We sell science kits for children of eight and over through our own web shop. We need a motorised three-wheeled dragster that a child builds from bricks and takes apart again. It should teach step-up gearing, so the working gears have to stay in sight. We plan on 30,000 kits a year.

Built, but without its body, it has to go back into its carton: at most 180 mm long, 90 mm wide and 70 mm high, and under 120 g. It carries a printed card body of 12 g, whose 32 mm square opening slips over a mount near the front. We want at least 0.9 m/s on a smooth level floor and an hour of play from a charge. The electrics run at 3.7 V and about 0.7 W, and charge at 5 V from micro-USB. It needs 5 mm of clearance for rug edges. One light should show charging, another that the power is on.

Everything must fit the 8 mm brick system: studs 4.88 mm across and 1.7 mm high, plates 3.2 mm and bricks 9.6 mm high, round holes of 5.0 mm centred 5.8 mm above a brick's underside, and cross axles 4.8 mm across with 1.85 mm arms. Power and drive must be separate units that children can reuse. They have to connect at a distance, and also directly when set side by side or stacked on the grid. The child must be able to reverse the vehicle.

Returns eat our margin. Most "dead" toys that come back had a stalled wheel or shorted contacts, so neither may do lasting harm. The packed kit must survive a 1 m drop, and building must need no tools or glue. EN 71, EN 62115 and ASTM F963 apply. The boxed kit should cost us no more than 15 dollars landed.

# The design

**What the floor asks of the motor**

With its body the vehicle weighs about 112 g, or 1.10 N. I allow a tenth of that for rolling and bearing drag: 0.11 N at the tyres. The other load cases are a stalled wheel, shorted contacts, a child lifting the vehicle by one end, and the parcel drop.

**1. Two visible steps of 1:3**

A stock N20 gearmotor turns at 100 rpm unloaded on 3.7 V. It costs far less than a special motor, which serves the 15 dollar limit. On a 30.4 mm tyre it gives 0.16 m/s direct, 0.48 m/s through one 1:3 step and 1.43 m/s through two. Only two steps pass 0.9 m/s. A third would need 45 mN m from a motor rated at 27.

At 1:9, level running needs 0.11 N × 15.2 mm × 9 = 15 mN m. Stall in the circuit is 62 mN m, so speed is about 1.43 × (1 − 15/62) = 1.08 m/s.

| Axis | Unloaded speed | Level running | Rated | Stall |
|---|---|---|---|---|
| Motor gear | 100 rpm | 15 mN m | 27 | 62 |
| Layshaft | 300 rpm | 5 mN m | 9 | 21 |
| Rear axle | 900 rpm | 1.7 mN m | 3 | 6.9 |

These figures leave out losses in the open gears. Teeth of module 1, 24 driving 8, mesh at 16 mm, which is two studs. At stall the highest tooth force is 62 / (12 × cos 20°) = 5.5 N, or 6.2 N on a full cell at 4.2 V. A child who turns the rear wheels by hand drives the train backward at 9:1 and can exceed that; what teeth and gearbox bear then must be tested.

**2. Three axes stacked at the rear wheels**

Laying the train along the frame would spread the gears over its length. I stack it upright, outside the frame, where a child can follow it from behind.
- The layshaft runs in the beams' own holes.
- The rear axle lies 16.0 mm below it, in a bracket: 5.8 to the beam's underside, 3.2 of plate, 7.0 in the bracket.
- The motor shaft lies 16.1 mm above it: 3.8 to the beam's top, 12.3 in the motor block.

The motor gear's top is then at 60.1 mm. The bracket reaches 9 mm below the axle, so a 30.4 mm tyre leaves 6.2 mm of clearance. A tyre under 28 mm would miss the 5 mm.

**3. The battery hangs from the nose**

The battery block could stand on the beams ahead of the motor. That would move 18 g back by 88 mm, take 18 × 88 / 80 = 20 g off the front wheel, and raise the block by 22 mm. I hang it under a deck ahead of the front wheel, 12.6 mm off the floor, where it partly balances the motor. The price is length: 160 mm with the front clip. Plates cover the block's roof there and would hide a light in it, so the power light shows in the side wall, beside the switch. Its pipe is the same piece as the charging light's, and stands 0.6 mm clear of the switch's cradle.

**4. A frame from few moulds**

Two beams of 14 studs stand 24 mm apart. The front fork has the same section, cut to four studs. Two plates above it bring its hole to 15.2 mm, level with the rear axle. One bracket serves twice: below as rear bearing, above the deck as the 31.8 mm square mount for the card body. Three equal hubs, two equal gears and two equal pinions complete the idea. Both blocks share base, posts and contacts. Every shared moulding saves a mould.

**5. Grip without glue or tools**

Sockets leave 4.8 mm for a 4.88 mm stud. ABS holds this fit and springs enough to let go. Cross bores are 0.09 mm short across one pair of axle tips; slits let the gears, bush and hubs spring there. Axles are acetal, which runs dry in ABS with 0.2 mm of play. Pinions are nylon, so that unlike plastics meet at the teeth.

**6. Blocks that connect by lead or by touch**

Each block has two nickel-plated brass posts. They are also studs, so a block fits under a brick. Leads with spring clips join the blocks at a distance; swapping the clips reverses the vehicle. For direct joining, a contact at each post's corner stands 0.2 mm proud, and a leaf reaches down to the post of a block below. Ring magnets, magnetised across their axes and free to turn, pull any two blocks together. Magnets and cell are dangerous if swallowed, so both blocks are cemented shut.

**7. Stalls and shorts**

- A stalled motor draws 3.7 V / 6.8 ohm = 0.54 A. A resettable fuse on the motor board holds 0.25 A and trips by 0.5 A.
- A short trips a latch on the battery board at 0.9 A, under the cell's 1 A. Switching off and on resets it.
- Below about 3.4 V a stalled motor draws under 0.5 A, so the fuse may be slow. The latch therefore also trips when 0.3 A lasts for 2 s: running takes 0.7 / 3.7 = 0.19 A, a stall at the cell's cut-off still 2.75 / 6.8 = 0.40 A. A start pulls with up to 62 / (9 × 15.2) = 0.45 N and has a time constant of 0.112 × 1.43 / 0.45 = 0.36 s, so its current is under 0.3 A after about 0.4 s.
- The cell has its own cut-off at 2.75 V.

At 0.7 W a 200 mAh cell lasts 0.74 Wh / 0.7 W = 1.06 h.

**8. Leads clear of the front tyre**

Both leads run between the beams and under the deck, over a guard pin. The pin is waisted to 3.4 mm, which leaves 1.0 mm to the tyre and 2.1 mm under the deck for a 1.4 mm lead.

**Making**

- Injection moulding for all plastic pieces that we make; 30,000 kits use 180,000 small plates alone. Walls stay thin, and most deep cores have draft.
- ABS: beams, fork, plates, deck, brackets, hubs, housings. Side holes need slides.
- Acetal: gears, axles, guard pin, bush. PA6: pinions and the motor's output adapter.
- Clear PC: bases, motor cover and light pipes, so that gearmotor and lights show.
- TPE: tyres, stripped off a mandrel.
- Phosphor bronze, stamped and plated: clips and corner contacts.
- Unleaded brass, turned: posts.
- FR4, etched and reflowed: the two circuit boards.
- Bought: gearmotor, protected cell with plug and socket, switch, micro-USB socket, magnets, screws, tape, wire, sleeves.

**Assembly at the factory**

1. Solder posts and corner contacts to the boards in a fixture that holds the stud pitch; add the magnets.
2. Bond the adapter to the motor shaft. Put board and gearmotor in the frame, solder the motor's leads, fit the cover with two screws from below, and cement the base on.
3. Fit light pipes, cell and switch in the battery shell, then the board; solder the switch's pins, plug the cell in and cement the base on.
4. Crimp and sleeve the leads. Test running, charging and cut-off before packing.

**Assembly by the child**

1. Bracket, rear plates, beams, fork.
2. Front wheel and axle; rear axle, pinion and bush; layshaft and its gears; rear wheels.
3. Motor block with its gear, pressed down into mesh.
4. Guard pin, then the nose with battery and deck, the remaining clips and the upper bracket.

All of this is drawn to come apart by hand; another axle serves to push out the guard pin and the front axle, whose headless ends do not stand out of the frame. The blocks do not open; a faulty one is replaced whole.

**Check against the brief**

| Target | Verdict |
|---|---|
| 180 × 90 × 70 mm | Met: 160 × 76.8 × 60.1 |
| Under 120 g | About 100 g estimated; to be weighed |
| 12 g body, 32 mm opening | Met: 31.8 mm mount |
| 0.9 m/s | 1.08 calculated; to be tested |
| One hour at 3.7 V, 0.7 W | 1.06 h calculated, thin margin; to be tested |
| 5 mm clearance | Met: 6.2 mm |
| Micro-USB charging at 5 V | To be tested: the socket's mouth lies about 1.4 mm behind the front face, so common plugs must prove their reach, or the socket must move forward |
| Charging light | Met: a pipe shows it through a 2 mm hole in the front wall |
| Power light | Met: it shows in the wall beside the switch |
| Gears in sight | Partly missed: the motor gear stands free, but from the side the rear tyres hide the lower part of the layshaft's gears and all of the rear pinion. The buyer must say whether the view from behind is enough, as a tyre small enough to show the pinion would lose the 5 mm clearance |
| Brick system sizes | Met as drawn: studs 4.88 × 1.7, plates 3.2, bricks 9.6, holes 5.0 at 5.8, axles 4.8 with 1.85 mm arms |
| Separate units, joined by leads or directly | Leads met: four clips on four posts; touch contact to be tested |
| Reversible | Met: swapping one block's two clips reverses the motor |
| Stall and short harmless | To be tested; even at the cell's cut-off a stall draws 0.40 A, over the latch's 0.3 A |
| 1 m packed drop | To be tested |
| No tools or glue | To be tested: no step calls for either, but a child must manage the push on the wheels, or the bores' 0.09 mm grip must shrink |
| Toy standards | To be tested |
| 15 dollars landed | Not costed; served by the stock motor and shared pieces, but pieces, moulds, labour, freight and duty must be added up before release |

Weak spots:
- The latch's delay of 2 s has to be tested against starting, and one battery drives only one motor: two would take 0.38 A and trip it.
- The front clip leads the nose, and a wall can lever it off. Before release its tail must turn back behind the block's front face, or get a guard ahead of it.
- Wheels need an estimated 11 to 29 N to push on, depending on 0.02 mm in bore and axle.
- On three wheels it tips sideways at an estimated 21 degrees; play with the card body on must show whether that is enough.
- Lifted by the nose, it hangs from the six studs between beams and deck; their hold must be worked out and tested.

Open point, not yet in the model that follows:
- A full view of the gears from the side. The buyer's answer on it is needed before moulds are ordered.

design.py (build123d, millimetres) builds the pieces and their assembly, and ends with product, the parts list, where each made piece names the folder of its shop programs. Its other words: bodies: what moves as one, the first standing still; joins: how the copies of a body hold; joints: a tree, each at 0 in the pose drawn; holds_by: the pair that keeps a setting, or hand, or load; stops: copies that meet at the end of a range; couples: gears, screws, belts and cables; rolls: how it runs on the floor; cables: drawn only; order: each copy with the way it comes from, and how far; show: about six seconds of the product at work; along: threaded on before the wire is fixed; yearly: how many are made in a year; spec: the ratings, loads, sizes and flows of such a product; drives: what moves each axis; tools: tool points with their payload; unit: two parts of one bought reducer or screw. Part 1 of 2:

FILE: design.py
"""Gears Go dragster: a three-wheeled brick vehicle with a motor block, a battery block and a 1:9 step-up train.

x runs to the vehicle's left, y to the rear from the front end of the beams, z up.
"""

import math
from functools import cache

from build123d import *


# Studs and sockets, to the sizes of the 8 mm brick system
PITCH = 8
PLAY = 0.2  # between neighbouring bricks
PLATE_H = 3.2
BRICK_H = 3 * PLATE_H
WALL = 1.5
ROOF = 1.1
STUD_D, STUD_H, STUD_EDGE = 4.88, 1.7, 0.3  # studs, sockets and cross bores are held to 0.02, as bricks are
STUD_BORE = 3.0
DIMPLE_D = 2.6
SOCKET_H = PLATE_H - ROOF
SOCKET_PIN_D = 3.2
SOCKET_TUBE_D, SOCKET_TUBE_BORE = 6.5, 4.5
EDGE = 0.1
DRAFT = 0.6  # on walls that slide out of a mould
SLIP = 0.05  # where two pieces only lie against each other
FIT = 0.1  # play between pieces that only locate each other
OVER = 1  # by which a cut starts outside its face

# Bearing holes and cross axles, to the sizes of the same system
HOLE_D, HOLE_Z = 5.0, 5.8
COUNTERBORE_D, COUNTERBORE_H = 6.2, 0.8
HOLE_RIB_W = 6.9  # round each hole inside a beam
AXLE_D, AXLE_ARM, AXLE_ROOT_R, AXLE_END_R = 4.8, 1.85, 0.3, 0.8
AXLE_HEAD_D, HEAD_DISH_D, HEAD_DISH_DEPTH = 6.0, 4.0, 0.1
GRIP = 0.09  # a cross bore is so much shorter than its axle, across one pair of tips
LOBE_R = 0.7
END_PLAY = 0.4

# Guard pin
GUARD_WAIST_D, GUARD_WAIST_L = 3.4, 14.4  # over the front tyre
GUARD_PRONG_L, GUARD_PRONG_D = 7.5, 5.06  # the prongs press on the far beam's hole
GUARD_BARB_D, GUARD_BARB_BACK, GUARD_TIP_D = 5.6, 0.25, 4.6  # in the far counterbore

# Lengths in studs
FRAME_STUDS = 4
BEAM_STUDS = 14
FORK_STUDS = 4
DECK_STUDS = 8
LAYSHAFT_STUDS = 6
REAR_AXLE_STUDS = 9

# Gearbox bracket
BRACKET_H = 5 * PLATE_H
BRACKET_HOLE_Z = 9.0
TOWER_X = 7.6  # inner face
TOWER_POCKET_W, TOWER_POCKET_H, TOWER_POCKET_DEPTH = 13.2, 11.6, 6.4
TOWER_BOSS_D, TOWER_RIB = 7.8, 1.0
TOWER_RECESS_W, TOWER_RECESS_DEPTH = 9.8, 0.5
PILLAR_CORE_Z = 5.2

# Gears
MODULE, PRESSURE_ANGLE, BACKLASH = 1, 20, 0.3
GEAR_TEETH, GEAR_TIP_D, GEAR_ROOT_D = 24, 25.6, 21.5
PINION_TEETH, PINION_TIP_D, PINION_ROOT_D = 8, 10, 6.0
PINION_STUB_D = 7.4  # the teeth's roots run on along the hub
FACE_W, PINION_FACE_W = 3.8, 5.4
GEAR_RIM_D, GEAR_WEB = 19.4, 1.2
GEAR_TUBE_D, GEAR_HOLE_D = 6.5, 4.8
GEAR_BRIDGE_W, GEAR_BRIDGE_H = 9.2, 7.4
GEAR_SLIT_L, GEAR_SLIT_W = 11.4, 1.2
STEP_UP = GEAR_TEETH / PINION_TEETH

# Bush
BUSH_D, BUSH_WAIST_D, BUSH_FLANGE = 7.4, 6.4, 1.4
BUSH_SLIT_L, BUSH_SLIT_W = 4.2, 1.0

# Wheel
TYRE_D, HUB_W = 30.4, 14
TYRE_W = HUB_W - 2 * PLAY  # so that the hub, not the rubber, meets the fork
TYRE_SHOULDER_D, TYRE_SHOULDER_R = 29.6, 1.6
TYRE_WALL, TYRE_HOLLOW_D, TYRE_HOLLOW_R = 2.5, 24.6, 1.8
TYRE_STRETCH = 0.5
LUGS, GROOVE_W, GROOVE_DEPTH, GROOVE_FLANK = 20, 2.3, 1.1, 8
RIM_D, RIM_BORE, RIM_LIP_D, RIM_LIP_H = 17.6, 14.2, 15.2, 1.0
RIDGE_D, RIDGE_RAMP = 19.4, 0.5  # between the tyre's beads
DISH_DEPTH, HUB_WEB = 4.6, 1.2
NAVE_D, NAVE_RISE = 7.0, 1.2
NAVE_SLIT_W, HUB_GRIP_Z, HUB_GRIP_L = 1.2, 4, 2  # at the nave's inner end, behind pinion and bush
SPOKES, SPOKE_W, SPOKE_DROP = 6, 3.1, 0.5
SPOKE_GROOVE_W, SPOKE_GROOVE_H = 1.0, 1.5
BOLT_D, BOLT_CIRCLE, BOLT_DEPTH = 1.2, 10.6, 0.4

# Motor and battery blocks; heights count from the underside of the clear base
BLOCK_W = FRAME_STUDS * PITCH - PLAY
BLOCK_H = 2 * BRICK_H
CORNER = 1.5 * PITCH  # posts and studs stand at the corners
CORNER_R = BLOCK_W / 2 - CORNER
BLOCK_WALL = 1.25
ROOM_W = BLOCK_W - 2 * BLOCK_WALL
BASE_H, BASE_ROOF, BASE_RIB = 2.9, 1.05, 1.1
LIP_L, LIP_W = 14, 1.2
BOARD_Z, BOARD_T, BOARD_W = 5.7, 1.6, 28.9
BOARD_TOP = BOARD_Z + BOARD_T
LEDGE_Z = 4 * PLATE_H  # where the posts leave the housing
POST_BORE = 5.04  # at its foot, where it sets the post on the stud pitch
WINDOW_TOP, WINDOW_FROM, WINDOW_TO, WINDOW_RECESS = 5.8, 0.2, 1.8, 0.35
SHUT_OFF = 3  # draft where steel meets steel

# Post, corner contact and magnet
POST_D, POST_BEAD_D, POST_FOOT_Z = 4.7, 5.0, 12.4
POST_BEAD_Z, POST_BEAD_H, POST_CHAMFER = 18.4, 0.6, 0.3
POST_GROOVE_D, POST_GROOVE_W = 4.5, 0.5
TAIL_D, TAIL_HOLE_D, TAIL_Z = 2.0, 2.1, 3.1
STRIP, BEND_R = 0.3, 0.6
BAND_H, BAND_PROUD = 2.5, 0.2  # on the stud grid, the bands of two neighbouring blocks press each other in by 0.1
JOGGLE, FOOT_L = 75, 1.2  # each end of the band turns in through its slot, and hooks behind the wall
NECK_FROM, NECK_TO, NECK_RELIEF = 2.8, 4.6, 0.6
EYE_D, EYE_HOLE_D = 3.0, 2.05
LEG_X, LEG_W, LEG_H, LEG_HOLE_D = 0.6, 0.6, 1.4, 0.8
LEAF_W, LEAF_LEAN, LEAF_FLARE, LEAF_KNEE_Z = 1.1, 7, 45, 1.05  # wipes the post of a block stacked below
LEAF_FREE = 2.5  # degrees by which it is bent further than it sits on a stud
LEAF_SLOT_L, LEAF_SLOT_W = 1.3, 1.5
MAGNET_D, MAGNET_BORE, MAGNET_H = 5.0, 2.5, 2.0  # leaves room for the solder round the tail

# Gearmotor, to the sizes of the N20 type
MOTOR_W, MOTOR_H = 12, 10
GEARBOX_L, CAN_L, END_CAP_L = 9, 13.7, 1.3
GEARBOX_PLATE, GEARBOX_MIDDLE, GEARBOX_R = 0.8, 5.1, 0.6
PILLARS, PILLAR_D = [(4.6, -3.6), (-4.6, 3.6)], 1.8
SHAFT_D, SHAFT_FLAT, SHAFT_L, SHAFT_ROUND_L = 3, 2.5, 6, 0.8
MOTOR_BUSH_D, MOTOR_BUSH_L = 3.9, 0.6
END_BOSS_D, END_BOSS_L = 5, 1.2
CAN_BEAD_L, CAN_BEAD_W, CAN_BEAD_PITCH = 5.6, 0.9, 4.4
CAP_KEY_W, CAP_KEY_DEPTH = 1.6, 0.6
TAG_PITCH, TAG_W, TAG_L = 7, 1.5, 1.5
MOUNT_HOLE_D, MOUNT_PITCH = 1.6, 9
FINE_MODULE, FINE_FACE, TRAIN_ANGLE = 0.15, 0.7, 32
STALL_OHMS = 5.2  # winding and brushes
STAGES = [(12, 36), (12, 36), (11, 37), (11, 37)]  # teeth of pinion and wheel, from the rotor to the output
STAGE_Z = [-7.9, -6.8, -4.8, -2.8]  # each wheel's rear face
OUTPUT_FACE, SPINDLE_D, JOURNAL_D = 1.8, 1.0, 2.2
CAN_BORE, CAN_FLOOR = 7.6, 1.2  # between the magnets
ARMATURE_D, ARMATURE_L, POLE_GAP, COMMUTATOR_D = 7.2, 8.5, 1.0, 2.4

# Motor block
RAIL_Z = 7.8
SKIRT_R, SKIRT_TOP = 6.8, 10.0
COLUMN_CORE_D = 5.0
MOTOR_X = 13.8  # the gearbox's front face
MOTOR_Z = BOARD_TOP + MOTOR_H / 2
COVER_WALL, COVER_PLAY, COVER_EDGE_R = 1.1, 0.2, 1.2
COVER_FRONT_WALL = 1.3  # at its foot; it leans in, as the mould shuts on it round the slot
COVER_REAR_X, COVER_SKIRT_Z, COVER_STOP_H = -3.2, 9.6, 1
WING_W, WING_FRONT_X, WING_REAR_X, WING_R, WING_GAP = 25, 2.4, -8, 4, 0.5
SCREW_X, SCREW_Y = -0.6, 9
SCREW_D, SCREW_L, SCREW_HEAD_D, SCREW_HEAD_H = 1.7, 6, 3.2, 1.4
SCREW_PILOT_D, SCREW_HOLE_D, SCREW_BOSS_D = 1.45, 1.9, 4.4
ADAPTER_X = MOTOR_X + SHAFT_ROUND_L  # it seats on the end of the shaft's flat
ADAPTER_NECK_D, ADAPTER_HUB_L, ADAPTER_FLANGE_D, ADAPTER_FLANGE_L = 5.4, 2.8, 7.6, 1.8
BOND_PLAY = 0.03  # between adapter and shaft
LEAD_PAD_X, LEAD_PAD_Y, LEAD_HOLE_D = -12.2, 2.6, 0.6

# Battery block
SHELL_DRAFT = 1
SHELL_EDGE_R, LEDGE_EDGE_R = 0.6, 0.4
RECESS_REACH, RECESS_R, RECESS_BLEND_R = 6.2, 5.6, 2
GUIDE_D = 7.2  # round each post, down to the board
CRADLE_X, CRADLE_RIB, CRADLE_PINCH = 13.2, 1.2, 0.02  # four ribs hold the switch, fence the cell off and keep the board down
MARK_X, MARK_Y, MARK_L, MARK_W, MARK_DEPTH = -1.5, 11.5, 3.2, 0.8, 0.2
USB_X, USB_OPENING_Z, USB_OPENING_W, USB_OPENING_H = -0.8, 7.1, 8.4, 3.2
USB_MOUTH_W, USB_MOUTH_H, USB_SHELL, USB_L = 6.9, 1.85, 0.25, 5  # micro-USB B receptacle
USB_STAND, USB_DEPTH, USB_FOOT_L = 0.1, 3.5, 4
USB_NOTCH_W, USB_OVERHANG = 9, 0.65  # the mouth stands out over a notch in the board
USB_TONGUE_W, USB_TONGUE_T, USB_TONGUE_Y, USB_TONGUE_Z = 5, 0.6, 0.7, 1
SWITCH_X, SWITCH_L, SWITCH_W, SWITCH_H, SWITCH_WALL = 12.2, 8.6, 4.4, 4.7, 0.5  # in the left wall
SWITCH_PIN_PITCH, SWITCH_PIN_HOLE_D, SWITCH_LEG_PITCH, SWITCH_LEG_HOLE_D, SWITCH_PIN_L = 2, 0.9, 8.2, 1.5, 2.6
KNOB_W, KNOB_L, KNOB_TRAVEL = 2, 2, 2
SWITCH_WINDOW_W, SWITCH_WINDOW_H, SWITCH_WINDOW_R = 7.6, 4.2, 0.6  # the switch's body shuts it from behind
SWITCH_DISH, SWITCH_DISH_DEPTH = 1.6, 0.9
PIPE_D, PIPE_BODY_D = 2.0, 2.8
SIDE_LIGHT_X, SIDE_LIGHT_Z = 7.3, 9.8  # charging, in the front wall; a quarter turn on, in the left wall, power
SIDE_PIPE_L, FACET_AT, PEG_AT, PEG_D, PEG_L, PEG_HOLE_D = 4.2, 3.2, 1.5, 1.1, 3.7, 1.5
CELL_X, CELL_W, CELL_L, CELL_T, CELL_R, CELL_TERRACE = 4.3, 17, 27.5, 5, 1, 5  # a 26 mm pouch with its protection board
TAPE_W, TAPE_L, TAPE_T = 12, 18, 0.2  # thin, so that the cell can swell clear of the switch
LEAD_NOTCH_X, LEAD_NOTCH_W, LEAD_NOTCH_DEPTH, NOTCH_R = 9, 4, 2.2, 0.6  # the cell's leads pass the board's rear edge
PLUG_AT, PLUG_PITCH = (6, 4), 1.2  # under the board
HEADER_W, HEADER_L, HEADER_H, HEADER_WALL, HEADER_FLOOR = 5.4, 4.5, 1.4, 0.6, 0.3  # Pico-EZmate, three ways
PLUG_H, PLUG_PINCH, PLUG_WIRE_DROP = 1.3, 0.04, 1.1

# Clip leads
WIRE_D, MOTOR_WIRE_D, CELL_WIRE_D = 1.4, 1.0, 0.8
CHANNEL_W = 2 * BEND_R + STRIP  # inside
JAW_H, JAW_R, JAW_WRAP, JAW_FLARE, JAW_TIP = 2.2, 2.2, 106, 65, 0.6
JAW_PINCH, JAW_SEAT = 0.25, 0.3  # each free jaw stands so far inside the post's side, and its bow so far behind the post's axis
CLIP_FLOOR_Z = -2.1
CLIP_BODY = (4.6, 8.8)  # the jaws spring from its front end
CLIP_BARRELS = [(10, 12.8), (13.6, 15)]  # on the strands, on the insulation
CRIMP_W, CRIMP_H, CRIMP_R = 1.5, 0.95, 0.4
STRANDS_W, STRANDS_H = 0.6, 0.25  # 26 AWG, as the crimp packs it
GRIP_H, GRIP_LIP = 1.25, 0.1  # inside the barrel that bites the insulation
SLEEVE_FROM, SLEEVE_TO, SLEEVE_WALL = 3, 18.6, 0.2
SLEEVE_FLARE = 0.4  # its mouth stands off the jaws, and leaves them free to spring
WIRE_Z = CLIP_FLOOR_Z + STRIP + GRIP_H / 2

# Layout
SIDE_X = CORNER
AXLE_Z = TYRE_D / 2
LOWER_BRACKET_Z = AXLE_Z - BRACKET_HOLE_Z
BEAM_Z = LOWER_BRACKET_Z + BRACKET_H + PLATE_H
DECK_Z = BEAM_Z + BRICK_H
LAYSHAFT_Z = BEAM_Z + HOLE_Z
FORK_Z = BEAM_Z - 2 * PLATE_H - BRICK_H
BATTERY_Z = DECK_Z - PLATE_H - BLOCK_H
REAR_Y, FRONT_Y, FORK_Y, DECK_Y, BATTERY_Y = (n * PITCH for n in (12, 2, 1, -1, -3))
GEAR_X = (BLOCK_W + END_PLAY + PITCH - PLAY) / 2
WHEEL_X = 31.4
CLIP_SEATS = [  # height of the jaws in their block, way of the tail, its droop, and roll
    (15.4, -76, 5, 0),  # purple, at the motor
    (16.3, -36, 0, 180),  # purple, at the battery's plus
    (16.3, -95, 0, 0),  # yellow, at the motor
    (15.9, 40, 0, 180),  # yellow, at the battery's minus; its tail lies level with the guard pin
]
LAYSHAFT_TURN, REAR_AXLE_TURN, MOTOR_TURN = 97.5, 22.5, 57.5  # the teeth are in mesh at these angles

UP = (Align.CENTER, Align.CENTER, Align.MIN)
DOWN = (Align.CENTER, Align.CENTER, Align.MAX)
POSTS = [(-CORNER, -CORNER), (-CORNER, CORNER)]
CORNER_STUDS = [(CORNER, -CORNER), (CORNER, CORNER)]


def span(studs):
    return studs * PITCH - PLAY


def lean(height, draft=DRAFT):
    """How far a drafted wall leans in over a height."""
    return height * math.tan(math.radians(draft))


def flared(width, height, mode=Mode.ADD):
    """Sketches a wall or a slot that stands on y = 0 with that width, and widens upward by the draft."""
    Trapezoid(width + 2 * lean(height), height, 90 - DRAFT, rotation=180, align=(Align.CENTER, Align.MAX), mode=mode)


def polar(r, angle):
    return r * math.cos(math.radians(angle)), r * math.sin(math.radians(angle))


# ---------------------------------------------------------------- bricks


@cache
def stud(hollow=False):
    with BuildPart() as part:
        Cylinder(STUD_D / 2, STUD_H, align=UP)
        fillet(part.edges().sort_by(Axis.Z)[-1], STUD_EDGE)
        if hollow:
            Cylinder(STUD_BORE / 2, STUD_H, align=UP, mode=Mode.SUBTRACT)
    return part.part


@cache
def dimple(roof):
    """Cores a stud from below, through the roof that it stands on"""
    with BuildPart() as part:
        with BuildSketch(Plane.XY.offset(-roof)):
            Circle(DIMPLE_D / 2)
        extrude(amount=roof + STUD_H - ROOF, taper=SHUT_OFF)
    return part.part


def sockets(nx, ny):
    """Plan of the room under a brick: each stud is gripped between the wall and the pins or tubes."""
    with BuildSketch() as plan:
        Rectangle(span(nx) - 2 * WALL, span(ny) - 2 * WALL)
        with GridLocations(PITCH, PITCH, max(nx - 1, 1), ny - 1):
            if nx == 1:
                Circle(SOCKET_PIN_D / 2, mode=Mode.SUBTRACT)
            else:
                Circle(SOCKET_TUBE_D / 2, mode=Mode.SUBTRACT)
                Circle(SOCKET_TUBE_BORE / 2)
    return plan.sketch


def plate(nx, ny):
    with BuildPart() as part:
        with BuildSketch():
            Rectangle(span(nx), span(ny))
        extrude(amount=PLATE_H, taper=DRAFT)
        chamfer(part.edges() - part.edges().group_by(Axis.Z)[0], EDGE)
        extrude(sockets(nx, ny), SOCKET_H, mode=Mode.SUBTRACT)
        with Locations((0, 0, PLATE_H)), GridLocations(PITCH, PITCH, nx, ny):
            add(stud())
            add(dimple(ROOF), mode=Mode.SUBTRACT)
    return part.part


def make_plate():
    return plate(1, 4)


def make_rear_plate():
    return plate(2, 4)


def make_deck():
    return plate(FRAME_STUDS, DECK_STUDS)


def beam(studs):
    """A brick one stud wide along y, with a counterbored hole between each two studs."""
    length, width = span(studs), span(1)
    holes = [((k - studs / 2) * PITCH, HOLE_Z) for k in range(1, studs)]
    with BuildPart() as room:
        with BuildSketch(Plane.XY.offset(SOCKET_H)):
            Rectangle(width - 2 * WALL, length - 2 * WALL)
        extrude(amount=BRICK_H - ROOF - SOCKET_H, taper=DRAFT)
        extrude(room.faces().sort_by(Axis.Z)[0], SOCKET_H)
        with BuildSketch(Plane.YZ):
            with Locations(holes):
                Circle(HOLE_RIB_W / 2)
                flared(HOLE_RIB_W, HOLE_Z)
        extrude(amount=width / 2, both=True, mode=Mode.SUBTRACT)
        with GridLocations(PITCH, PITCH, 1, studs - 1):
            Cylinder(SOCKET_PIN_D / 2, HOLE_Z, align=UP, mode=Mode.SUBTRACT)
    with BuildPart() as part:
        with BuildSketch(Plane.YZ):
            Trapezoid(length, BRICK_H, 90 - DRAFT, align=(Align.CENTER, Align.MIN))
        extrude(amount=width / 2, both=True)
        chamfer(part.edges() - part.edges().group_by(Axis.Z)[0], EDGE)
        add(room.part, mode=Mode.SUBTRACT)
        with BuildSketch(Plane.YZ):
            with Locations(holes):
                Circle(HOLE_D / 2)
        extrude(amount=width / 2, both=True, mode=Mode.SUBTRACT)
        with BuildSketch(Plane.YZ.offset(width / 2 - COUNTERBORE_H), Plane.YZ.offset(-width / 2)):
            with Locations(holes):
                Circle(COUNTERBORE_D / 2)
        extrude(amount=COUNTERBORE_H, mode=Mode.SUBTRACT)
        with Locations((0, 0, BRICK_H)), GridLocations(PITCH, PITCH, 1, studs):
            add(stud(hollow=True))
    return part.part


def make_beam():
    return beam(BEAM_STUDS)


def make_fork_brick():
    return beam(FORK_STUDS)


def make_bracket():
    """Two towers with stud rails on a 2 x 4 foot, and a pillar between them; one bearing hole runs through all three."""
    rail_z, side = BRACKET_H - PLATE_H, BLOCK_W / 2
    with BuildPart() as pockets:
        with BuildSketch(Plane.YZ.offset(side)):
            with Locations((0, BRACKET_HOLE_Z)):
                Rectangle(TOWER_POCKET_W, TOWER_POCKET_H)
                Circle(TOWER_BOSS_D / 2, mode=Mode.SUBTRACT)
                Rectangle(TOWER_POCKET_W, TOWER_RIB, mode=Mode.SUBTRACT)
                Rectangle(TOWER_RIB, TOWER_POCKET_H, mode=Mode.SUBTRACT)
        extrude(amount=-TOWER_POCKET_DEPTH, taper=DRAFT)
    with BuildPart() as recess:  # for a gear's hub, in a tower's inner face
        with BuildSketch(Plane((TOWER_X + TOWER_RECESS_DEPTH, 0, BRACKET_HOLE_Z), (0, 1, 0), (1, 0, -lean(1)))):
            Circle(TOWER_RECESS_W / 2)
            flared(TOWER_RECESS_W, PITCH)
        extrude(amount=-OVER)
    with BuildPart() as part:
        with BuildSketch(Plane.YZ):
            flared(span(2) - 2 * lean(rail_z), rail_z)
            with Locations((0, rail_z)):
                Trapezoid(span(4), PLATE_H, 90 - DRAFT, align=(Align.CENTER, Align.MIN))
        extrude(amount=side, both=True)
        with BuildSketch(Plane.XZ):
            with Locations((0, PLATE_H)):
                flared(2 * TOWER_X, rail_z)
        extrude(amount=side, both=True, mode=Mode.SUBTRACT)
        chamfer(part.edges().group_by(Axis.Z)[-1], EDGE)
        with BuildSketch(Plane.XY.offset(PLATE_H)):
            Rectangle(span(1), span(1))
        extrude(amount=rail_z - PLATE_H, taper=DRAFT)
        with PolarLocations(0, 2):
            add(pockets.part, mode=Mode.SUBTRACT)
            add(recess.part, mode=Mode.SUBTRACT)
        with BuildSketch(Plane.YZ):
            with Locations((0, BRACKET_HOLE_Z)):
                Circle(HOLE_D / 2)
        extrude(amount=side, both=True, mode=Mode.SUBTRACT)
        with BuildSketch(Plane.YZ.offset(side - COUNTERBORE_H), Plane.YZ.offset(-side)):
            with Locations((0, BRACKET_HOLE_Z)):
                Circle(COUNTERBORE_D / 2)
        extrude(amount=COUNTERBORE_H, mode=Mode.SUBTRACT)
        extrude(sockets(2, 4).rotate(Axis.Z, 90), SOCKET_H, mode=Mode.SUBTRACT)
        with BuildSketch(Plane.XY.offset(SOCKET_H)):
            Circle(SOCKET_TUBE_BORE / 2)
        extrude(amount=PILLAR_CORE_Z - SOCKET_H, taper=DRAFT, mode=Mode.SUBTRACT)
        with Locations((0, 0, rail_z)), GridLocations(2 * CORNER, 2 * CORNER, 2, 2):  # a socket under each end of the rails
            Box(span(1) - 2 * WALL, span(1) - 2 * WALL, SOCKET_H, align=UP, mode=Mode.SUBTRACT)
        with Locations((0, 0, BRACKET_H)), GridLocations(2 * CORNER, PITCH, 2, 4):
            add(stud(hollow=True))
    return part.part


# ---------------------------------------------------------------- axles, gears and wheels


def cross(d, arm, root):
    with BuildSketch() as section:
        Rectangle(d, arm)
        Rectangle(arm, d)
        Circle(d / 2, mode=Mode.INTERSECT)
        if root:
            fillet(section.vertices().sort_by_distance((0, 0, 0))[:4], root)
    return section.sketch


def bore_arm(d, width):
    with BuildSketch() as arm:
        Circle(d / 2)
        Rectangle(2 * d, width, mode=Mode.INTERSECT)
    return arm.sketch


def cross_bore(wider=0, grip=GRIP):
    """Its flanks carry the torque, with play. It grips on the two tips along y, where the hub can spring oval."""
    width = AXLE_ARM + SLIP + 2 * wider
    with BuildSketch() as section:
        add(bore_arm(AXLE_D + SLIP + 2 * wider, width))
        add(bore_arm(AXLE_D - grip + 2 * wider, width), rotation=90)
        fillet(section.vertices().sort_by_distance((0, 0, 0))[:4], LOBE_R - wider)
    return section.sketch


def cross_bar(length, root=AXLE_ROOT_R, ends=2):
    """A cross axle from z = 0 up, rounded at its top or at both ends."""
    with BuildPart() as part:
        Cylinder(AXLE_D / 2, length, align=UP)
        fillet(part.edges().filter_by(GeomType.CIRCLE).sort_by(Axis.Z)[-ends:], AXLE_END_R)
        extrude(cross(2 * AXLE_D, AXLE_ARM, root), length, mode=Mode.INTERSECT)
    return part.part


def make_layshaft():
    return cross_bar(span(LAYSHAFT_STUDS))


def make_rear_axle():
    return cross_bar(span(REAR_AXLE_STUDS))


def axle_head(height):
    """A flat head under z = 0, with a shallow dish in its face."""
    with BuildPart() as part:
        Cylinder(AXLE_HEAD_D / 2, height, align=DOWN)
        fillet(part.edges().sort_by(Axis.Z)[0], PLAY)
        with Locations((0, 0, -height)):
            Cone(HEAD_DISH_D / 2, HEAD_DISH_D / 2 - PLAY, HEAD_DISH_DEPTH, align=UP, mode=Mode.SUBTRACT)
    return part.part


def make_headed_axle():
    with BuildPart() as part:
        add(cross_bar(BLOCK_W - COUNTERBORE_H, ends=1))
        add(axle_head(COUNTERBORE_H + PLAY))
    return part.part


def make_guard_pin():
    """A headed cross pin through both beams, waisted over the tyre; two barbed prongs snap into the far counterbore."""
    length = BLOCK_W - COUNTERBORE_H
    seat, middle, ramp = length - COUNTERBORE_H, BLOCK_W / 2 - COUNTERBORE_H, (AXLE_D - GUARD_WAIST_D) / 2
    near, far = middle - GUARD_WAIST_L / 2, middle + GUARD_WAIST_L / 2
    with BuildPart() as part:
        with BuildSketch(Plane.XZ):
            Polygon(
                (0, 0), (AXLE_D / 2, 0), (AXLE_D / 2, near - ramp), (GUARD_WAIST_D / 2, near), (GUARD_WAIST_D / 2, far), (AXLE_D / 2, far + ramp),
                (GUARD_PRONG_D / 2, seat - COUNTERBORE_H), (GUARD_PRONG_D / 2, seat + SLIP), (GUARD_BARB_D / 2, seat + GUARD_BARB_BACK),
                (GUARD_TIP_D / 2, length), (0, length), align=None)
        revolve(axis=Axis.Z)
        extrude(cross(2 * AXLE_D, AXLE_ARM, 0), length, mode=Mode.INTERSECT)
        with BuildSketch(Plane.YZ):
            with Locations((0, length)):
                SlotOverall(2 * GUARD_PRONG_L, AXLE_ARM + FIT, rotation=90)
        extrude(amount=AXLE_D, both=True, mode=Mode.SUBTRACT)
        add(axle_head(COUNTERBORE_H))
    return part.part


def toothed(teeth, tip_d, root_d, first):
    """Involute teeth, the first at that angle; under the base circle the flanks draw in, so that the mate's tips pass."""
    pitch_r, pressure = MODULE * teeth / 2, math.radians(PRESSURE_ANGLE)
    base_r = pitch_r * math.cos(pressure)

    def half_angle(r):
        roll = math.acos(min(base_r / r, 1))
        half = (math.pi * MODULE - BACKLASH) / (4 * pitch_r) + math.tan(pressure) - pressure - math.tan(roll) + roll
        return math.degrees(half * min(r / base_r, 1) ** 0.25)

    radii = [root_d / 2 + (tip_d - root_d) / 2 * k / 5 for k in range(6)]
    with BuildSketch() as outline:
        with BuildLine():
            for k in range(teeth):
                at, step = first + 360 * k / teeth, 360 / teeth
                rise = Spline([polar(r, at - half_angle(r)) for r in radii])
                fall = Spline([polar(r, at + half_angle(r)) for r in radii])
                ThreePointArc(rise @ 1, polar(tip_d / 2, at), fall @ 1)
                ThreePointArc(fall @ 0, polar(root_d / 2, at + step / 2), polar(root_d / 2, at + step - half_angle(root_d / 2)))
        make_face()
    return outline.sketch


def make_gear():
    """24 teeth on a thin web; four tubes carry the slit hub, which springs on its axle."""
    with BuildPart() as part:
        extrude(toothed(GEAR_TEETH, GEAR_TIP_D, GEAR_ROOT_D, 180 / GEAR_TEETH), FACE_W / 2, both=True)
        with Locations(Plane.XY.offset(GEAR_WEB / 2), Plane.YX.offset(GEAR_WEB / 2)):
            Cylinder(GEAR_RIM_D / 2, FACE_W, align=UP, mode=Mode.SUBTRACT)
        with BuildSketch():
            with GridLocations(PITCH, PITCH, 2, 2):
                Circle(GEAR_TUBE_D / 2)
            Rectangle(GEAR_BRIDGE_W, GEAR_BRIDGE_H)
        extrude(amount=span(1) / 2, both=True, taper=DRAFT)
        with BuildSketch():
            with GridLocations(PITCH, PITCH, 2, 2):
                Circle(GEAR_HOLE_D / 2)
            SlotOverall(GEAR_SLIT_L, GEAR_SLIT_W)
            add(cross_bore())
        extrude(amount=span(1) / 2, both=True, mode=Mode.SUBTRACT)
    return part.part


def make_pinion():
    with BuildPart() as part:
        extrude(toothed(PINION_TEETH, PINION_TIP_D, PINION_ROOT_D, 0), span(1) / 2, both=True)
        with BuildSketch(Plane.XZ):
            Rectangle(PINION_TIP_D, PINION_FACE_W, align=(Align.MIN, Align.CENTER))
            Rectangle(PINION_STUB_D / 2, span(1), align=(Align.MIN, Align.CENTER))
        revolve(axis=Axis.Z, mode=Mode.INTERSECT)
        extrude(cross_bore(), span(1) / 2, both=True, mode=Mode.SUBTRACT)
    return part.part


def make_bush():
    with BuildPart() as part:
        Cylinder(BUSH_WAIST_D / 2, span(1))
        with Locations((0, 0, (span(1) - BUSH_FLANGE) / 2), (0, 0, (BUSH_FLANGE - span(1)) / 2)):
            Cylinder(BUSH_D / 2, BUSH_FLANGE)
        chamfer(part.edges().filter_by(GeomType.CIRCLE).group_by(SortBy.RADIUS)[-1], PLAY)
        extrude(cross_bore(), span(1) / 2, both=True, mode=Mode.SUBTRACT)
        with BuildSketch(Plane.YZ):
            SlotOverall(BUSH_SLIT_L, BUSH_SLIT_W, rotation=90)
        extrude(amount=BUSH_D, both=True, mode=Mode.SUBTRACT)
    return part.part


def make_hub():
    """Dished toward -z, with six twin spokes toward +z."""
    half, ridge = HUB_W / 2, TYRE_W / 2 - TYRE_WALL - EDGE
    floor = DISH_DEPTH - half
    web = floor + HUB_WEB
    spoke_at, spoke_l = (NAVE_D + RIM_LIP_D) / 4, (RIM_LIP_D - NAVE_D) / 2
    with BuildPart() as part:
        with BuildSketch(Plane.XZ) as section:
            rim = [(RIDGE_D / 2 - PLAY, ridge - RIDGE_RAMP), (RIM_D / 2, ridge), (RIM_D / 2 - lean(half - ridge), half)]
            Polygon((0, half), *((r, z) for r, z in rim[::-1]), (RIDGE_D / 2, 0), *((r, -z) for r, z in rim), (0, -half), align=None)
            chamfer(section.vertices().filter_by(lambda v: v.X > 1 and abs(v.Y) > ridge + 1), PLAY)
            Polygon(  # the dish
                (0, -half), (0, floor - NAVE_RISE), (NAVE_D / 2 - PLAY, floor - NAVE_RISE), (NAVE_D / 2, floor), (RIM_BORE / 2 - lean(DISH_DEPTH), floor),
                (RIM_BORE / 2, RIM_LIP_H - half), (RIM_LIP_D / 2 - PLAY, RIM_LIP_H - half), (RIM_LIP_D / 2, -half), align=None, mode=Mode.SUBTRACT)
            with Locations((spoke_at, web)):  # the room between nave and rim
                flared(spoke_l - 2 * lean(half - web), half - web, mode=Mode.SUBTRACT)
        revolve(axis=Axis.Z)
        with BuildSketch(Plane.XY.offset(web)):
            with PolarLocations(spoke_at, SPOKES):
                Rectangle(spoke_l + OVER, SPOKE_W)
        extrude(amount=half - SPOKE_DROP - web, taper=DRAFT)
        with BuildSketch(Plane.XY.offset(half - SPOKE_DROP)):
            with PolarLocations(spoke_at, SPOKES):
                Rectangle(spoke_l - 2 * PLAY, SPOKE_GROOVE_W)
        extrude(amount=-SPOKE_GROOVE_H, taper=DRAFT, mode=Mode.SUBTRACT)
        with Locations((0, 0, floor)), PolarLocations(BOLT_CIRCLE / 2, SPOKES):
            Cylinder(BOLT_D / 2, BOLT_DEPTH, align=UP, mode=Mode.SUBTRACT)
        with BuildSketch(Plane.XY.offset(half)):  # the nave is slit between the spokes, so that it springs on its axle
            Rectangle(NAVE_SLIT_W, NAVE_D + 2 * OVER)
        extrude(amount=web - half, taper=DRAFT, mode=Mode.SUBTRACT)
        # the cross bore grips across the slit, near its open end, and widens toward both mouths
        ramp, top = HUB_GRIP_Z - HUB_GRIP_L, HUB_GRIP_Z + HUB_GRIP_L
        for z, wider, grip in ((-half, lean(half + ramp), -SLIP), (ramp, 0, -SLIP), (HUB_GRIP_Z, 0, GRIP), (top, 0, GRIP), (half, lean(half - top), -SLIP)):
            with BuildSketch(Plane.XY.offset(z)):
                add(cross_bore(wider, grip), rotation=90)
        loft(ruled=True, mode=Mode.SUBTRACT)
    return part.part


def crowned_ring(drop):
    """The tyre's body, with its tread so much lower."""
    half, bead, shoulder = TYRE_W / 2, (RIM_D - TYRE_STRETCH) / 2, TYRE_SHOULDER_D / 2 - drop
    with BuildPart() as part:
        with BuildSketch(Plane.XZ) as section:
            with BuildLine():
                Polyline((shoulder, -half), (bead, -half), (bead, half), (shoulder, half))
                ThreePointArc((shoulder, half), (TYRE_D / 2 - drop, 0), (shoulder, -half))
            make_face()
            fillet(section.vertices().group_by(Axis.X)[-1], TYRE_SHOULDER_R - drop / 2)
            RectangleRounded(TYRE_HOLLOW_D, TYRE_W - 2 * TYRE_WALL, TYRE_HOLLOW_R, mode=Mode.SUBTRACT)
        revolve(axis=Axis.Z)
    return part.part


def make_tyre():
    """A hollow ring with two rows of blocks, half a pitch apart."""
    with BuildPart() as part:
        add(crowned_ring(0))
        for way, start in ((1, 0), (-1, 180 / LUGS)):
            with BuildSketch():
                with PolarLocations(TYRE_D / 2, LUGS, start):
                    Trapezoid(GROOVE_W + 2 * lean(TYRE_WALL, GROOVE_FLANK), 2 * TYRE_WALL, 90 - GROOVE_FLANK, rotation=90)
            extrude(amount=way * TYRE_W / 2, mode=Mode.SUBTRACT)
        add(crowned_ring(GROOVE_DEPTH))
    return part.part


# ---------------------------------------------------------------- what both blocks share


def rounded_square(width):
    """A plan whose corners are concentric with the corner studs."""
    with BuildSketch() as plan:
        RectangleRounded(width, width, width / 2 - CORNER)
    return plan.sketch


def strip_section(start, heading, steps):
    """A strip seen edge on. Each step is a straight length, or a bend (inner radius, angle; positive to the left)."""
    with BuildSketch() as section:
        with BuildLine():
            at, way = Vector(start), Vector(heading)
            for step in steps:
                edge = JernArc(at, way, step[0] + STRIP / 2, step[1]) if isinstance(step, tuple) else Line(at, at + way * step)
                at, way = edge @ 1, edge % 1
        trace(line_width=STRIP)
    return section.sketch


POST_CORNERS = [Location((*at, 0), turn) for at, turn in zip(POSTS, (0, -90))]


def make_clear_base():
    """Clear foot with stud sockets and ribs; four lips centre the housing, and shut the board in with a little play."""
    depth = BASE_H - BASE_ROOF
    with BuildPart() as part:
        extrude(rounded_square(BLOCK_W), BASE_H)
        with BuildSketch():
            add(rounded_square(BLOCK_W - 2 * WALL))
            with GridLocations(PITCH, PITCH, 3, 1):
                Rectangle(BASE_RIB, BLOCK_W, mode=Mode.SUBTRACT)
            with GridLocations(PITCH, PITCH, 1, 3):
                Rectangle(BLOCK_W, BASE_RIB, mode=Mode.SUBTRACT)
            with GridLocations(PITCH, PITCH, 3, 3):
                Circle(SOCKET_TUBE_D / 2, mode=Mode.SUBTRACT)
                Circle(SOCKET_TUBE_D / 2 - BASE_RIB)
        extrude(amount=depth, mode=Mode.SUBTRACT)
        with BuildSketch(Plane.XY.offset(BASE_H)):
            with PolarLocations((ROOM_W - LIP_W) / 2 - FIT, 4):
                Rectangle(LIP_W, LIP_L)
        extrude(amount=BOARD_Z - FIT - BASE_H, taper=SHELL_DRAFT)
        with Locations(POST_CORNERS), Locations(((PITCH - BASE_RIB - LEAF_SLOT_L) / 2, 0)):  # for the contacts' leaves
            Box(LEAF_SLOT_L, LEAF_SLOT_W, BASE_H, align=UP, mode=Mode.SUBTRACT)
    return part.part


def contact_window():
    """Cuts the housing at a post's corner: a recess for the contact's band, with a slot at each end. The post stands at the origin."""
    height, reach = WINDOW_TOP - BASE_H, 2 * CORNER_R
    with BuildPart() as part:
        with BuildSketch(Plane.XY.offset(BASE_H)):
            with Locations((WINDOW_TO, WINDOW_TO)):
                Rectangle(reach, reach, align=Align.MAX)
        extrude(amount=height, taper=SHUT_OFF)
        with BuildSketch(Plane.XY.offset(BASE_H)):
            Circle(CORNER_R - WINDOW_RECESS)
            with Locations((WINDOW_FROM, WINDOW_FROM)):
                Rectangle(reach, reach, align=Align.MAX, mode=Mode.INTERSECT)
        extrude(amount=height, mode=Mode.SUBTRACT)
    return part.part


def post_bore():
    height = LEDGE_Z - BOARD_TOP - POST_CHAMFER
    with BuildPart() as part:
        with Locations((0, 0, LEDGE_Z - height)):
            Cone(POST_BORE / 2, POST_BORE / 2 + lean(height), height, align=UP)
    return part.part


def post_lead_in():
    with BuildPart() as part:
        with Locations((0, 0, BOARD_TOP)):
            Cone(POST_BORE / 2 + POST_CHAMFER, POST_BORE / 2, POST_CHAMFER, align=UP)
    return part.part


def make_post():
    """Stands on the board at z = 0. Its top is a stud; the bead under it keeps a clip from sliding off. The magnet turns on its tail."""
    bead, top, tail = POST_BEAD_Z - BOARD_TOP, BLOCK_H + STUD_H - BOARD_TOP, TAIL_Z - BOARD_TOP
    groove, foot = bead + POST_BEAD_H, POST_FOOT_Z - BOARD_TOP
    with BuildPart() as part:
        with BuildSketch(Plane.XZ):
            Polygon(
                (0, tail), (TAIL_D / 2 - POST_CHAMFER, tail), (TAIL_D / 2, tail + POST_CHAMFER), (TAIL_D / 2, 0),
                (POST_BEAD_D / 2, 0), (POST_BEAD_D / 2, foot - POST_CHAMFER), (POST_D / 2, foot), (POST_D / 2, bead - POST_CHAMFER),
                (POST_BEAD_D / 2, bead), (POST_BEAD_D / 2, groove), (POST_GROOVE_D / 2, groove), (POST_GROOVE_D / 2, groove + POST_GROOVE_W),
                (STUD_D / 2, groove + POST_GROOVE_W), (STUD_D / 2, top - POST_CHAMFER), (STUD_D / 2 - POST_CHAMFER, top), (0, top), align=None)
        revolve(axis=Axis.Z)
    return part.part


# The contact's strips, each as the straights and bends along it
MID_R = BEND_R + STRIP / 2
BAND_R = CORNER_R + BAND_PROUD
FOOT_X = ROOM_W / 2 - CORNER - FIT  # the outer face of a foot, behind the wall
_across, _along = polar(1, JOGGLE)
JOGGLE_FLAT = (BAND_R - FOOT_X - 2 * MID_R * (1 - _across)) / _along
FOOT_Y = STRIP + 2 * MID_R * _along + JOGGLE_FLAT * _across  # where a foot begins
BAND = [
    NECK_TO - FOOT_Y, (BEND_R, -JOGGLE), JOGGLE_FLAT, (BEND_R, JOGGLE), STRIP, (BAND_R - STRIP, 90),
    STRIP, (BEND_R, JOGGLE), JOGGLE_FLAT, (BEND_R, -JOGGLE), FOOT_L]
NECK = [FOOT_X - BEND_R - STRIP, (BEND_R, 90), STRIP]
LEG = [NECK_TO + STRIP, (BEND_R, 90), LEG_H - BEND_R]
_down, _in = polar(1, LEAF_LEAN)
LEAF_L = (BOARD_Z - LEAF_KNEE_Z - BEND_R - STRIP - 2 * MID_R * _in) / _down
LEAF = [(STUD_D + STRIP) / 2 + LEAF_L * _in + MID_R * (1 - 2 * _down), (BEND_R, -90 - LEAF_LEAN), LEAF_L, (BEND_R, LEAF_FLARE), STRIP]
LEG_HOLES = [tuple((corner * Pos(LEG_X, LEG[0] + MID_R)).position)[:2] for corner in POST_CORNERS]


def make_corner_contact():
    """An eye under the board (z = 0), round the post's tail, with a leg through the board that clocks it.
    It carries a springy band round the block's corner, and a leaf that reaches down into the corner socket."""
    level = (0, -STRIP / 2)
    with BuildPart() as part:
        extrude(strip_section((STRIP / 2 - FOOT_X, NECK_TO), (0, -1), BAND), BAND_H, dir=(0, 0, -1))
        with Locations((-FOOT_X, NECK_FROM - NECK_RELIEF, 0)):
            Box(STRIP, NECK_TO, BEND_R + 2 * STRIP, align=(Align.MIN, Align.MIN, Align.MAX), mode=Mode.SUBTRACT)
        extrude(Plane.XZ.offset(-NECK_FROM) * strip_section(level, (-1, 0), NECK), NECK_TO - NECK_FROM, dir=(0, 1, 0))
        extrude(Plane.YZ.offset(LEG_X) * strip_section(level, (1, 0), LEG), LEG_W / 2, both=True)
        extrude(Plane.XZ * strip_section(level, (1, 0), LEAF), LEAF_W / 2, both=True)
        with BuildSketch():
            Circle(EYE_D / 2)
            Rectangle(EYE_D, NECK_TO, align=(Align.CENTER, Align.MIN))
        extrude(amount=-STRIP)
        Cylinder(EYE_HOLE_D / 2, STRIP, align=DOWN, mode=Mode.SUBTRACT)
    return part.part


def make_magnet():
    """Magnetised across its axis and free to turn, so that it swings round to attract any other block's."""
    with BuildPart() as part:
        Cylinder(MAGNET_D / 2, MAGNET_H, align=UP)
        Cylinder(MAGNET_BORE / 2, MAGNET_H, align=UP, mode=Mode.SUBTRACT)
        chamfer(part.edges().filter_by(GeomType.CIRCLE), EDGE)
    return part.part


def board(holes, notches=()):
    """notches: (x, side, width, depth) in the front (-1) or rear (1) edge."""
    with BuildPart() as part:
        with BuildSketch():
            add(rounded_square(BOARD_W))
            for x, side, width, depth in notches:
                with Locations((x, side * BOARD_W / 2)):
                    RectangleRounded(width, 2 * depth, NOTCH_R, mode=Mode.SUBTRACT)
        extrude(amount=BOARD_T)
        for d, places in [(TAIL_HOLE_D, POSTS), (LEG_HOLE_D, LEG_HOLES), *holes]:
            with Locations(places):
                Cylinder(d / 2, BOARD_T, align=UP, mode=Mode.SUBTRACT)
    return part.part


# ---------------------------------------------------------------- motor block

SCREWS = [(SCREW_X, -SCREW_Y), (SCREW_X, SCREW_Y)]
LEAD_PADS = [(LEAD_PAD_X, -LEAD_PAD_Y), (LEAD_PAD_X, LEAD_PAD_Y)]


def make_motor_board():
    return board([(SCREW_HOLE_D, SCREWS), (LEAD_HOLE_D, LEAD_PADS)])


def make_motor_frame():
    """Four rails and four corner columns; the columns' flared skirts hold the board down."""
    with BuildPart() as envelope:
        extrude(Plane.XY.offset(BASE_H) * rounded_square(BLOCK_W), BLOCK_H - BASE_H, taper=DRAFT)
    with BuildPart() as part:
        with Locations((0, 0, BASE_H)):
            Box(BLOCK_W + OVER, BLOCK_W + OVER, RAIL_Z - BASE_H, align=UP)
        extrude(Plane.XY.offset(BASE_H) * rounded_square(ROOM_W), RAIL_Z - BASE_H, taper=DRAFT, mode=Mode.SUBTRACT)
        for places, top in ((POSTS, LEDGE_Z), (CORNER_STUDS, BLOCK_H)):
            with BuildPart(mode=Mode.PRIVATE) as column:
                with BuildSketch(Plane.XZ) as section:
                    r = CORNER_R - lean(SKIRT_TOP - BASE_H) - SLIP
                    Polygon((0, BOARD_TOP), (SKIRT_R, BOARD_TOP), (SKIRT_R, RAIL_Z), (r, SKIRT_TOP), (r - lean(top - SKIRT_TOP), top), (0, top), align=None)
                    fillet(section.vertices().group_by(Axis.Y)[-1].sort_by(Axis.X)[-1], STUD_EDGE)
                revolve(axis=Axis.Z)
            with Locations(places):
                add(column.part)
        add(envelope.part, mode=Mode.INTERSECT)
        with Locations((0, 0, BOARD_TOP)):  # room for the gearbox
            Box(ROOM_W / 2 - PLAY, MOTOR_W + 2 * PLAY, MOTOR_H, align=(Align.MIN, Align.CENTER, Align.MIN), mode=Mode.SUBTRACT)
        with Locations((0, 0, BLOCK_H)), Locations(CORNER_STUDS):
            add(stud())
            add(dimple(BLOCK_WALL), mode=Mode.SUBTRACT)
        with BuildSketch(Plane.XY.offset(BOARD_TOP)):
            with Locations(CORNER_STUDS):
                Circle(COLUMN_CORE_D / 2)
        extrude(amount=BLOCK_H - BLOCK_WALL - BOARD_TOP, taper=DRAFT, mode=Mode.SUBTRACT)
        with Locations(POST_CORNERS):
            add([post_bore(), post_lead_in()], mode=Mode.SUBTRACT)
            add(contact_window(), mode=Mode.SUBTRACT)
    return part.part


def cover_hollow():
    """The room for the gearmotor under the cover, with a slot for the adapter's neck."""
    with BuildPart() as part:
        with BuildSketch(Plane.XY.offset(COVER_SKIRT_Z)):
            with Locations((MOTOR_X + COVER_PLAY, 0)):
                Rectangle(BLOCK_W, MOTOR_W + 2 * COVER_PLAY, align=(Align.MAX, Align.CENTER))
        extrude(amount=BOARD_TOP + MOTOR_H - COVER_SKIRT_Z, taper=DRAFT)
        with BuildSketch(Plane.YZ.offset(MOTOR_X - OVER)):
            with Locations((0, MOTOR_Z - MOTOR_H / 2)):
                SlotCenterToCenter(MOTOR_H, ADAPTER_NECK_D + 2 * PLAY, rotation=90)
        extrude(amount=COVER_FRONT_WALL + 2 * OVER)
    return part.part

def make_motor_cover():
    """A clear hood that holds the gearmotor on the board; its two wings carry the screw bosses and fit round the short columns."""
    inner, top = MOTOR_W / 2 + COVER_PLAY, BOARD_TOP + MOTOR_H
    outer, front = inner + COVER_WALL + EDGE, MOTOR_X + COVER_PLAY + COVER_FRONT_WALL
    wing_z = MOTOR_Z - COVER_WALL
    with BuildPart() as part:
        with BuildSketch(Plane.XY.offset(wing_z)):
            with Locations((COVER_REAR_X, 0)):
                Rectangle(front - COVER_REAR_X, 2 * outer, align=(Align.MIN, Align.CENTER))
        extrude(amount=top + COVER_WALL - wing_z, taper=DRAFT)
        split(bisect_by=Plane((front, 0, wing_z), z_dir=(1, 0, lean(1, SHUT_OFF))), keep=Keep.BOTTOM)
        fillet(part.edges().group_by(Axis.Z)[-1].filter_by(Axis.X), COVER_EDGE_R)
        extrude(part.faces().sort_by(Axis.Z)[0], wing_z - COVER_SKIRT_Z)
        with Locations((COVER_REAR_X, 0, COVER_SKIRT_Z)):  # fingers along the can
            Box(CORNER + COVER_REAR_X, 2 * outer, MOTOR_Z - COVER_SKIRT_Z, align=(Align.MAX, Align.CENTER, Align.MIN))
        with BuildSketch(Plane.XY.offset(wing_z)) as wings:
            with Locations((WING_REAR_X, 0)):
                Rectangle(WING_FRONT_X - WING_REAR_X, WING_W, align=(Align.MIN, Align.CENTER))
            fillet(wings.vertices().group_by(Axis.X)[-1], WING_R)
            with Locations(POSTS):
                Circle(CORNER_R + WING_GAP, mode=Mode.SUBTRACT)
        extrude(amount=COVER_WALL)
        with BuildSketch(Plane.XY.offset(wing_z)):
            with Locations(SCREWS):
                Circle(SCREW_BOSS_D / 2)
        extrude(amount=BOARD_TOP - wing_z, taper=DRAFT)
        add(cover_hollow(), mode=Mode.SUBTRACT)
        with Locations((MOTOR_X - GEARBOX_L - FIT, 0, top)), GridLocations(1, 2 * inner - ROOF, 1, 2):  # stops behind the gearbox
            Box(COVER_WALL, WALL, COVER_STOP_H, align=(Align.MAX, Align.CENTER, Align.MAX))
        with Locations((0, 0, BOARD_TOP)), Locations(SCREWS):
            Cylinder(SCREW_PILOT_D / 2, MOTOR_Z - BOARD_TOP, align=UP, mode=Mode.SUBTRACT)
    return part.part


def d_section(d, flat):
    with BuildSketch() as section:
        Circle(d / 2)
        with Locations((flat - d / 2, 0)):
            Rectangle(d, d, align=(Align.MIN, Align.CENTER), mode=Mode.SUBTRACT)
    return section.sketch


def adapter_bore():
    with BuildPart() as part:
        extrude(d_section(SHAFT_D + BOND_PLAY, SHAFT_FLAT + BOND_PLAY), MOTOR_X + SHAFT_L - ADAPTER_X)
    return part.part


def make_adapter():
    """Turns the motor's flatted shaft into a cross stub. A closed hub keys on the flat; the shaft's end shows between the arms, whose outer two thirds are solid."""
    with BuildPart() as part:
        Cylinder(ADAPTER_NECK_D / 2, ADAPTER_HUB_L, align=UP)
        with Locations((0, 0, ADAPTER_HUB_L)):
            Cylinder(ADAPTER_FLANGE_D / 2, ADAPTER_FLANGE_L, align=DOWN)
            add(cross_bar(span(1), root=0, ends=1))
        add(adapter_bore(), mode=Mode.SUBTRACT)
    return part.part


def make_cover_screw():
    with BuildPart() as part:
        Cylinder(SCREW_HEAD_D / 2, SCREW_HEAD_H, align=UP)
        fillet(part.edges().sort_by(Axis.Z)[-1], SCREW_HEAD_H / 3)
        Cylinder(SCREW_D / 2, SCREW_L, align=DOWN)
        chamfer(part.edges().sort_by(Axis.Z)[0], SCREW_D / 3)
        with Locations((0, 0, SCREW_HEAD_H)):
            Box(SCREW_D, SCREW_D / 4, SCREW_HEAD_H / 2, align=DOWN, mode=Mode.SUBTRACT)
            Box(SCREW_D / 4, SCREW_D, SCREW_HEAD_H / 2, align=DOWN, mode=Mode.SUBTRACT)
    return part.part


# ---------------------------------------------------------------- gearmotor: shaft along +z, the gearbox's front face at z = 0

# The train runs from the axis out to one side, back to the axis, out to the other side and back again
STAGE_REACH = FINE_MODULE * sum(STAGES[0]) / 2
CLUSTER_AXES = [polar(STAGE_REACH, TRAIN_ANGLE), (0, 0), polar(-STAGE_REACH, TRAIN_ANGLE)]
STAGE_WAYS = [TRAIN_ANGLE + turn for turn in (0, 180, 180, 0)]  # from each pinion to its wheel
PLATE_Z = [-GEARBOX_PLATE, -GEARBOX_MIDDLE - GEARBOX_PLATE, -GEARBOX_L]  # rear faces
CAN_END_Z = -GEARBOX_L - CAN_L


def fine_teeth(teeth, first):
    """Small steel teeth with straight flanks, the first at that angle"""
    with BuildSketch() as outline:
        Polygon(*[polar(FINE_MODULE * (teeth / 2 + (-1.1 if k % 2 else 0.8)), first + 180 * k / teeth) for k in range(2 * teeth)], align=None)
    return outline.sketch


def fine_pinion(stage):
    return fine_teeth(STAGES[stage][0], STAGE_WAYS[stage])


def fine_wheel(stage, turned=0):
    teeth = STAGES[stage][1]
    return Plane.XY.offset(STAGE_Z[stage]) * fine_teeth(teeth, STAGE_WAYS[stage] + 180 + 180 / teeth - turned)


def can_section():
    with BuildSketch() as section:
        Circle(MOTOR_W / 2)
        Rectangle(MOTOR_W, MOTOR_H, mode=Mode.INTERSECT)
    return section.sketch


def cap_keys():
    """The end cap's two keys, which lie in notches in the can's flats."""
    with BuildPart() as part:
        with Locations((0, 0, CAN_END_Z)), GridLocations(1, MOTOR_H - CAP_KEY_DEPTH, 1, 2):
            Box(CAP_KEY_W, CAP_KEY_DEPTH, CAP_KEY_W, align=UP)
    return part.part


def make_gearmotor_gearbox():
    """Three brass plates on two pillars, with the output's bush."""
    with BuildPart() as part:
        with BuildSketch(*(Plane.XY.offset(z) for z in PLATE_Z)):
            RectangleRounded(MOTOR_W, MOTOR_H, GEARBOX_R)
            with Locations(CLUSTER_AXES[::2]):
                Circle((SPINDLE_D + SLIP) / 2, mode=Mode.SUBTRACT)
            Circle((JOURNAL_D + SLIP) / 2, mode=Mode.SUBTRACT)
        extrude(amount=GEARBOX_PLATE)
        with Locations(PILLARS):
            Cylinder(PILLAR_D / 2, GEARBOX_L, align=DOWN)
        Cylinder(MOTOR_BUSH_D / 2, MOTOR_BUSH_L, align=UP)
        Cylinder((SHAFT_D + SLIP) / 2, 2 * GEARBOX_PLATE, mode=Mode.SUBTRACT)
        with GridLocations(MOUNT_PITCH, 1, 2, 1):
            Cylinder(MOUNT_HOLE_D / 2, GEARBOX_PLATE, align=DOWN, mode=Mode.SUBTRACT)
    return part.part


def gear_cluster(stage, face, d, low, high):
    """The wheel of one stage and the pinion of the next, on a spindle that runs in the plates."""
    with BuildPart() as part:
        extrude(fine_wheel(stage), FINE_FACE)
        extrude(Plane.XY.offset(STAGE_Z[stage]) * fine_pinion(stage + 1), STAGE_Z[stage + 1] + face - STAGE_Z[stage])
        with Locations((0, 0, low)):
            Cylinder(d / 2, high - low, align=UP)
    return part.part


def make_gearmotor_first_cluster():
    return gear_cluster(0, FINE_FACE, SPINDLE_D, SLIP - GEARBOX_L, -GEARBOX_MIDDLE)


def make_gearmotor_middle_cluster():
    return gear_cluster(1, FINE_FACE, JOURNAL_D, STAGE_Z[1] + FINE_FACE, -GEARBOX_MIDDLE)


def make_gearmotor_last_cluster():
    return gear_cluster(2, OUTPUT_FACE, SPINDLE_D, PLATE_Z[1], 0)


def make_gearmotor_shaft():
    with BuildPart() as part:
        extrude(fine_wheel(3, MOTOR_TURN), OUTPUT_FACE)
        with Locations((0, 0, STAGE_Z[3])):
            Cylinder(SHAFT_D / 2, SHAFT_ROUND_L - STAGE_Z[3], align=UP)
        extrude(Plane.XY.offset(SHAFT_ROUND_L) * d_section(SHAFT_D, SHAFT_FLAT), SHAFT_L - SHAFT_ROUND_L)
        chamfer(part.edges().group_by(Axis.Z)[-1], STUD_EDGE)
    return part.part


def make_gearmotor_rotor():
    """Pinion, three wound poles and the commutator on one spindle"""
    front = -GEARBOX_L - CAN_FLOOR - PLAY
    with BuildPart() as part:
        with BuildSketch(Plane.XY.offset(front)):
            Circle(ARMATURE_D / 2)
            with PolarLocations(ARMATURE_D / 2, 3):
                Rectangle(ARMATURE_D - COMMUTATOR_D, POLE_GAP, mode=Mode.SUBTRACT)
        extrude(amount=-ARMATURE_L)
        with Locations((0, 0, front - ARMATURE_L)):
            Cylinder((COMMUTATOR_D - PLAY) / 2, front - ARMATURE_L - CAN_END_Z - PLAY, align=DOWN)
        with Locations((0, 0, STAGE_Z[0])):
            Cylinder(SPINDLE_D / 2, STAGE_Z[0] - CAN_END_Z + END_CAP_L + END_BOSS_L / 2, align=DOWN)
        extrude(Plane.XY.offset(STAGE_Z[0] + FINE_FACE) * fine_pinion(0), -2 * FINE_FACE)
    return part.part


def make_gearmotor_can():
    """The flat-sided can, with its two magnets and the front bearing."""
    with BuildPart() as part:
        extrude(Plane.XY.offset(-GEARBOX_L) * can_section(), -CAN_L)
        with BuildSketch(Plane.XZ.offset(MOTOR_H / 2), Plane.XZ.offset(PLAY - MOTOR_H / 2)):  # the beads that hold its magnets
            with Locations((0, -GEARBOX_L - CAN_L / 2)), GridLocations(CAN_BEAD_PITCH, 1, 2, 1):
                SlotOverall(CAN_BEAD_L, CAN_BEAD_W, rotation=90)
        extrude(amount=-PLAY, mode=Mode.SUBTRACT)
        with Locations((0, 0, CAN_END_Z)):
            Cylinder(CAN_BORE / 2, CAN_L - CAN_FLOOR, align=UP, mode=Mode.SUBTRACT)
            Cylinder((SPINDLE_D + SLIP) / 2, CAN_L, align=UP, mode=Mode.SUBTRACT)
        add(cap_keys(), mode=Mode.SUBTRACT)
    return part.part


def make_gearmotor_end_cap():
    """Carries the rear bearing, and the brushes with their two solder tags."""
    with BuildPart() as part:
        extrude(Plane.XY.offset(CAN_END_Z) * can_section(), -END_CAP_L)
        with Locations((0, 0, CAN_END_Z - END_CAP_L)):
            Cylinder(END_BOSS_D / 2, END_BOSS_L, align=DOWN)
            with GridLocations(TAG_PITCH, 1, 2, 1):
                Box(STRIP, TAG_W, TAG_L, align=DOWN)
        fillet(part.edges().filter_by(Axis.X).group_by(Axis.Z)[0], TAG_W / 3)
        with Locations((0, 0, CAN_END_Z)):
            Hole((SPINDLE_D + SLIP) / 2)
        add(cap_keys())
    return part.part


# ---------------------------------------------------------------- battery block

SWITCH_Z = BOARD_TOP + SWITCH_H / 2
CEILING_Z = BLOCK_H - BLOCK_WALL
SIDE_PIPE_Y = lean(SIDE_LIGHT_Z - PIPE_BODY_D / 2 - BASE_H, SHELL_DRAFT) - ROOM_W / 2 + SLIP
PEG_HOLES = [(SIDE_LIGHT_X, SIDE_PIPE_Y + PEG_AT), (-SIDE_PIPE_Y - PEG_AT, SIDE_LIGHT_X)]
NOTCHES = [(USB_X, -1, USB_NOTCH_W, USB_OVERHANG), (LEAD_NOTCH_X, 1, LEAD_NOTCH_W, LEAD_NOTCH_DEPTH)]
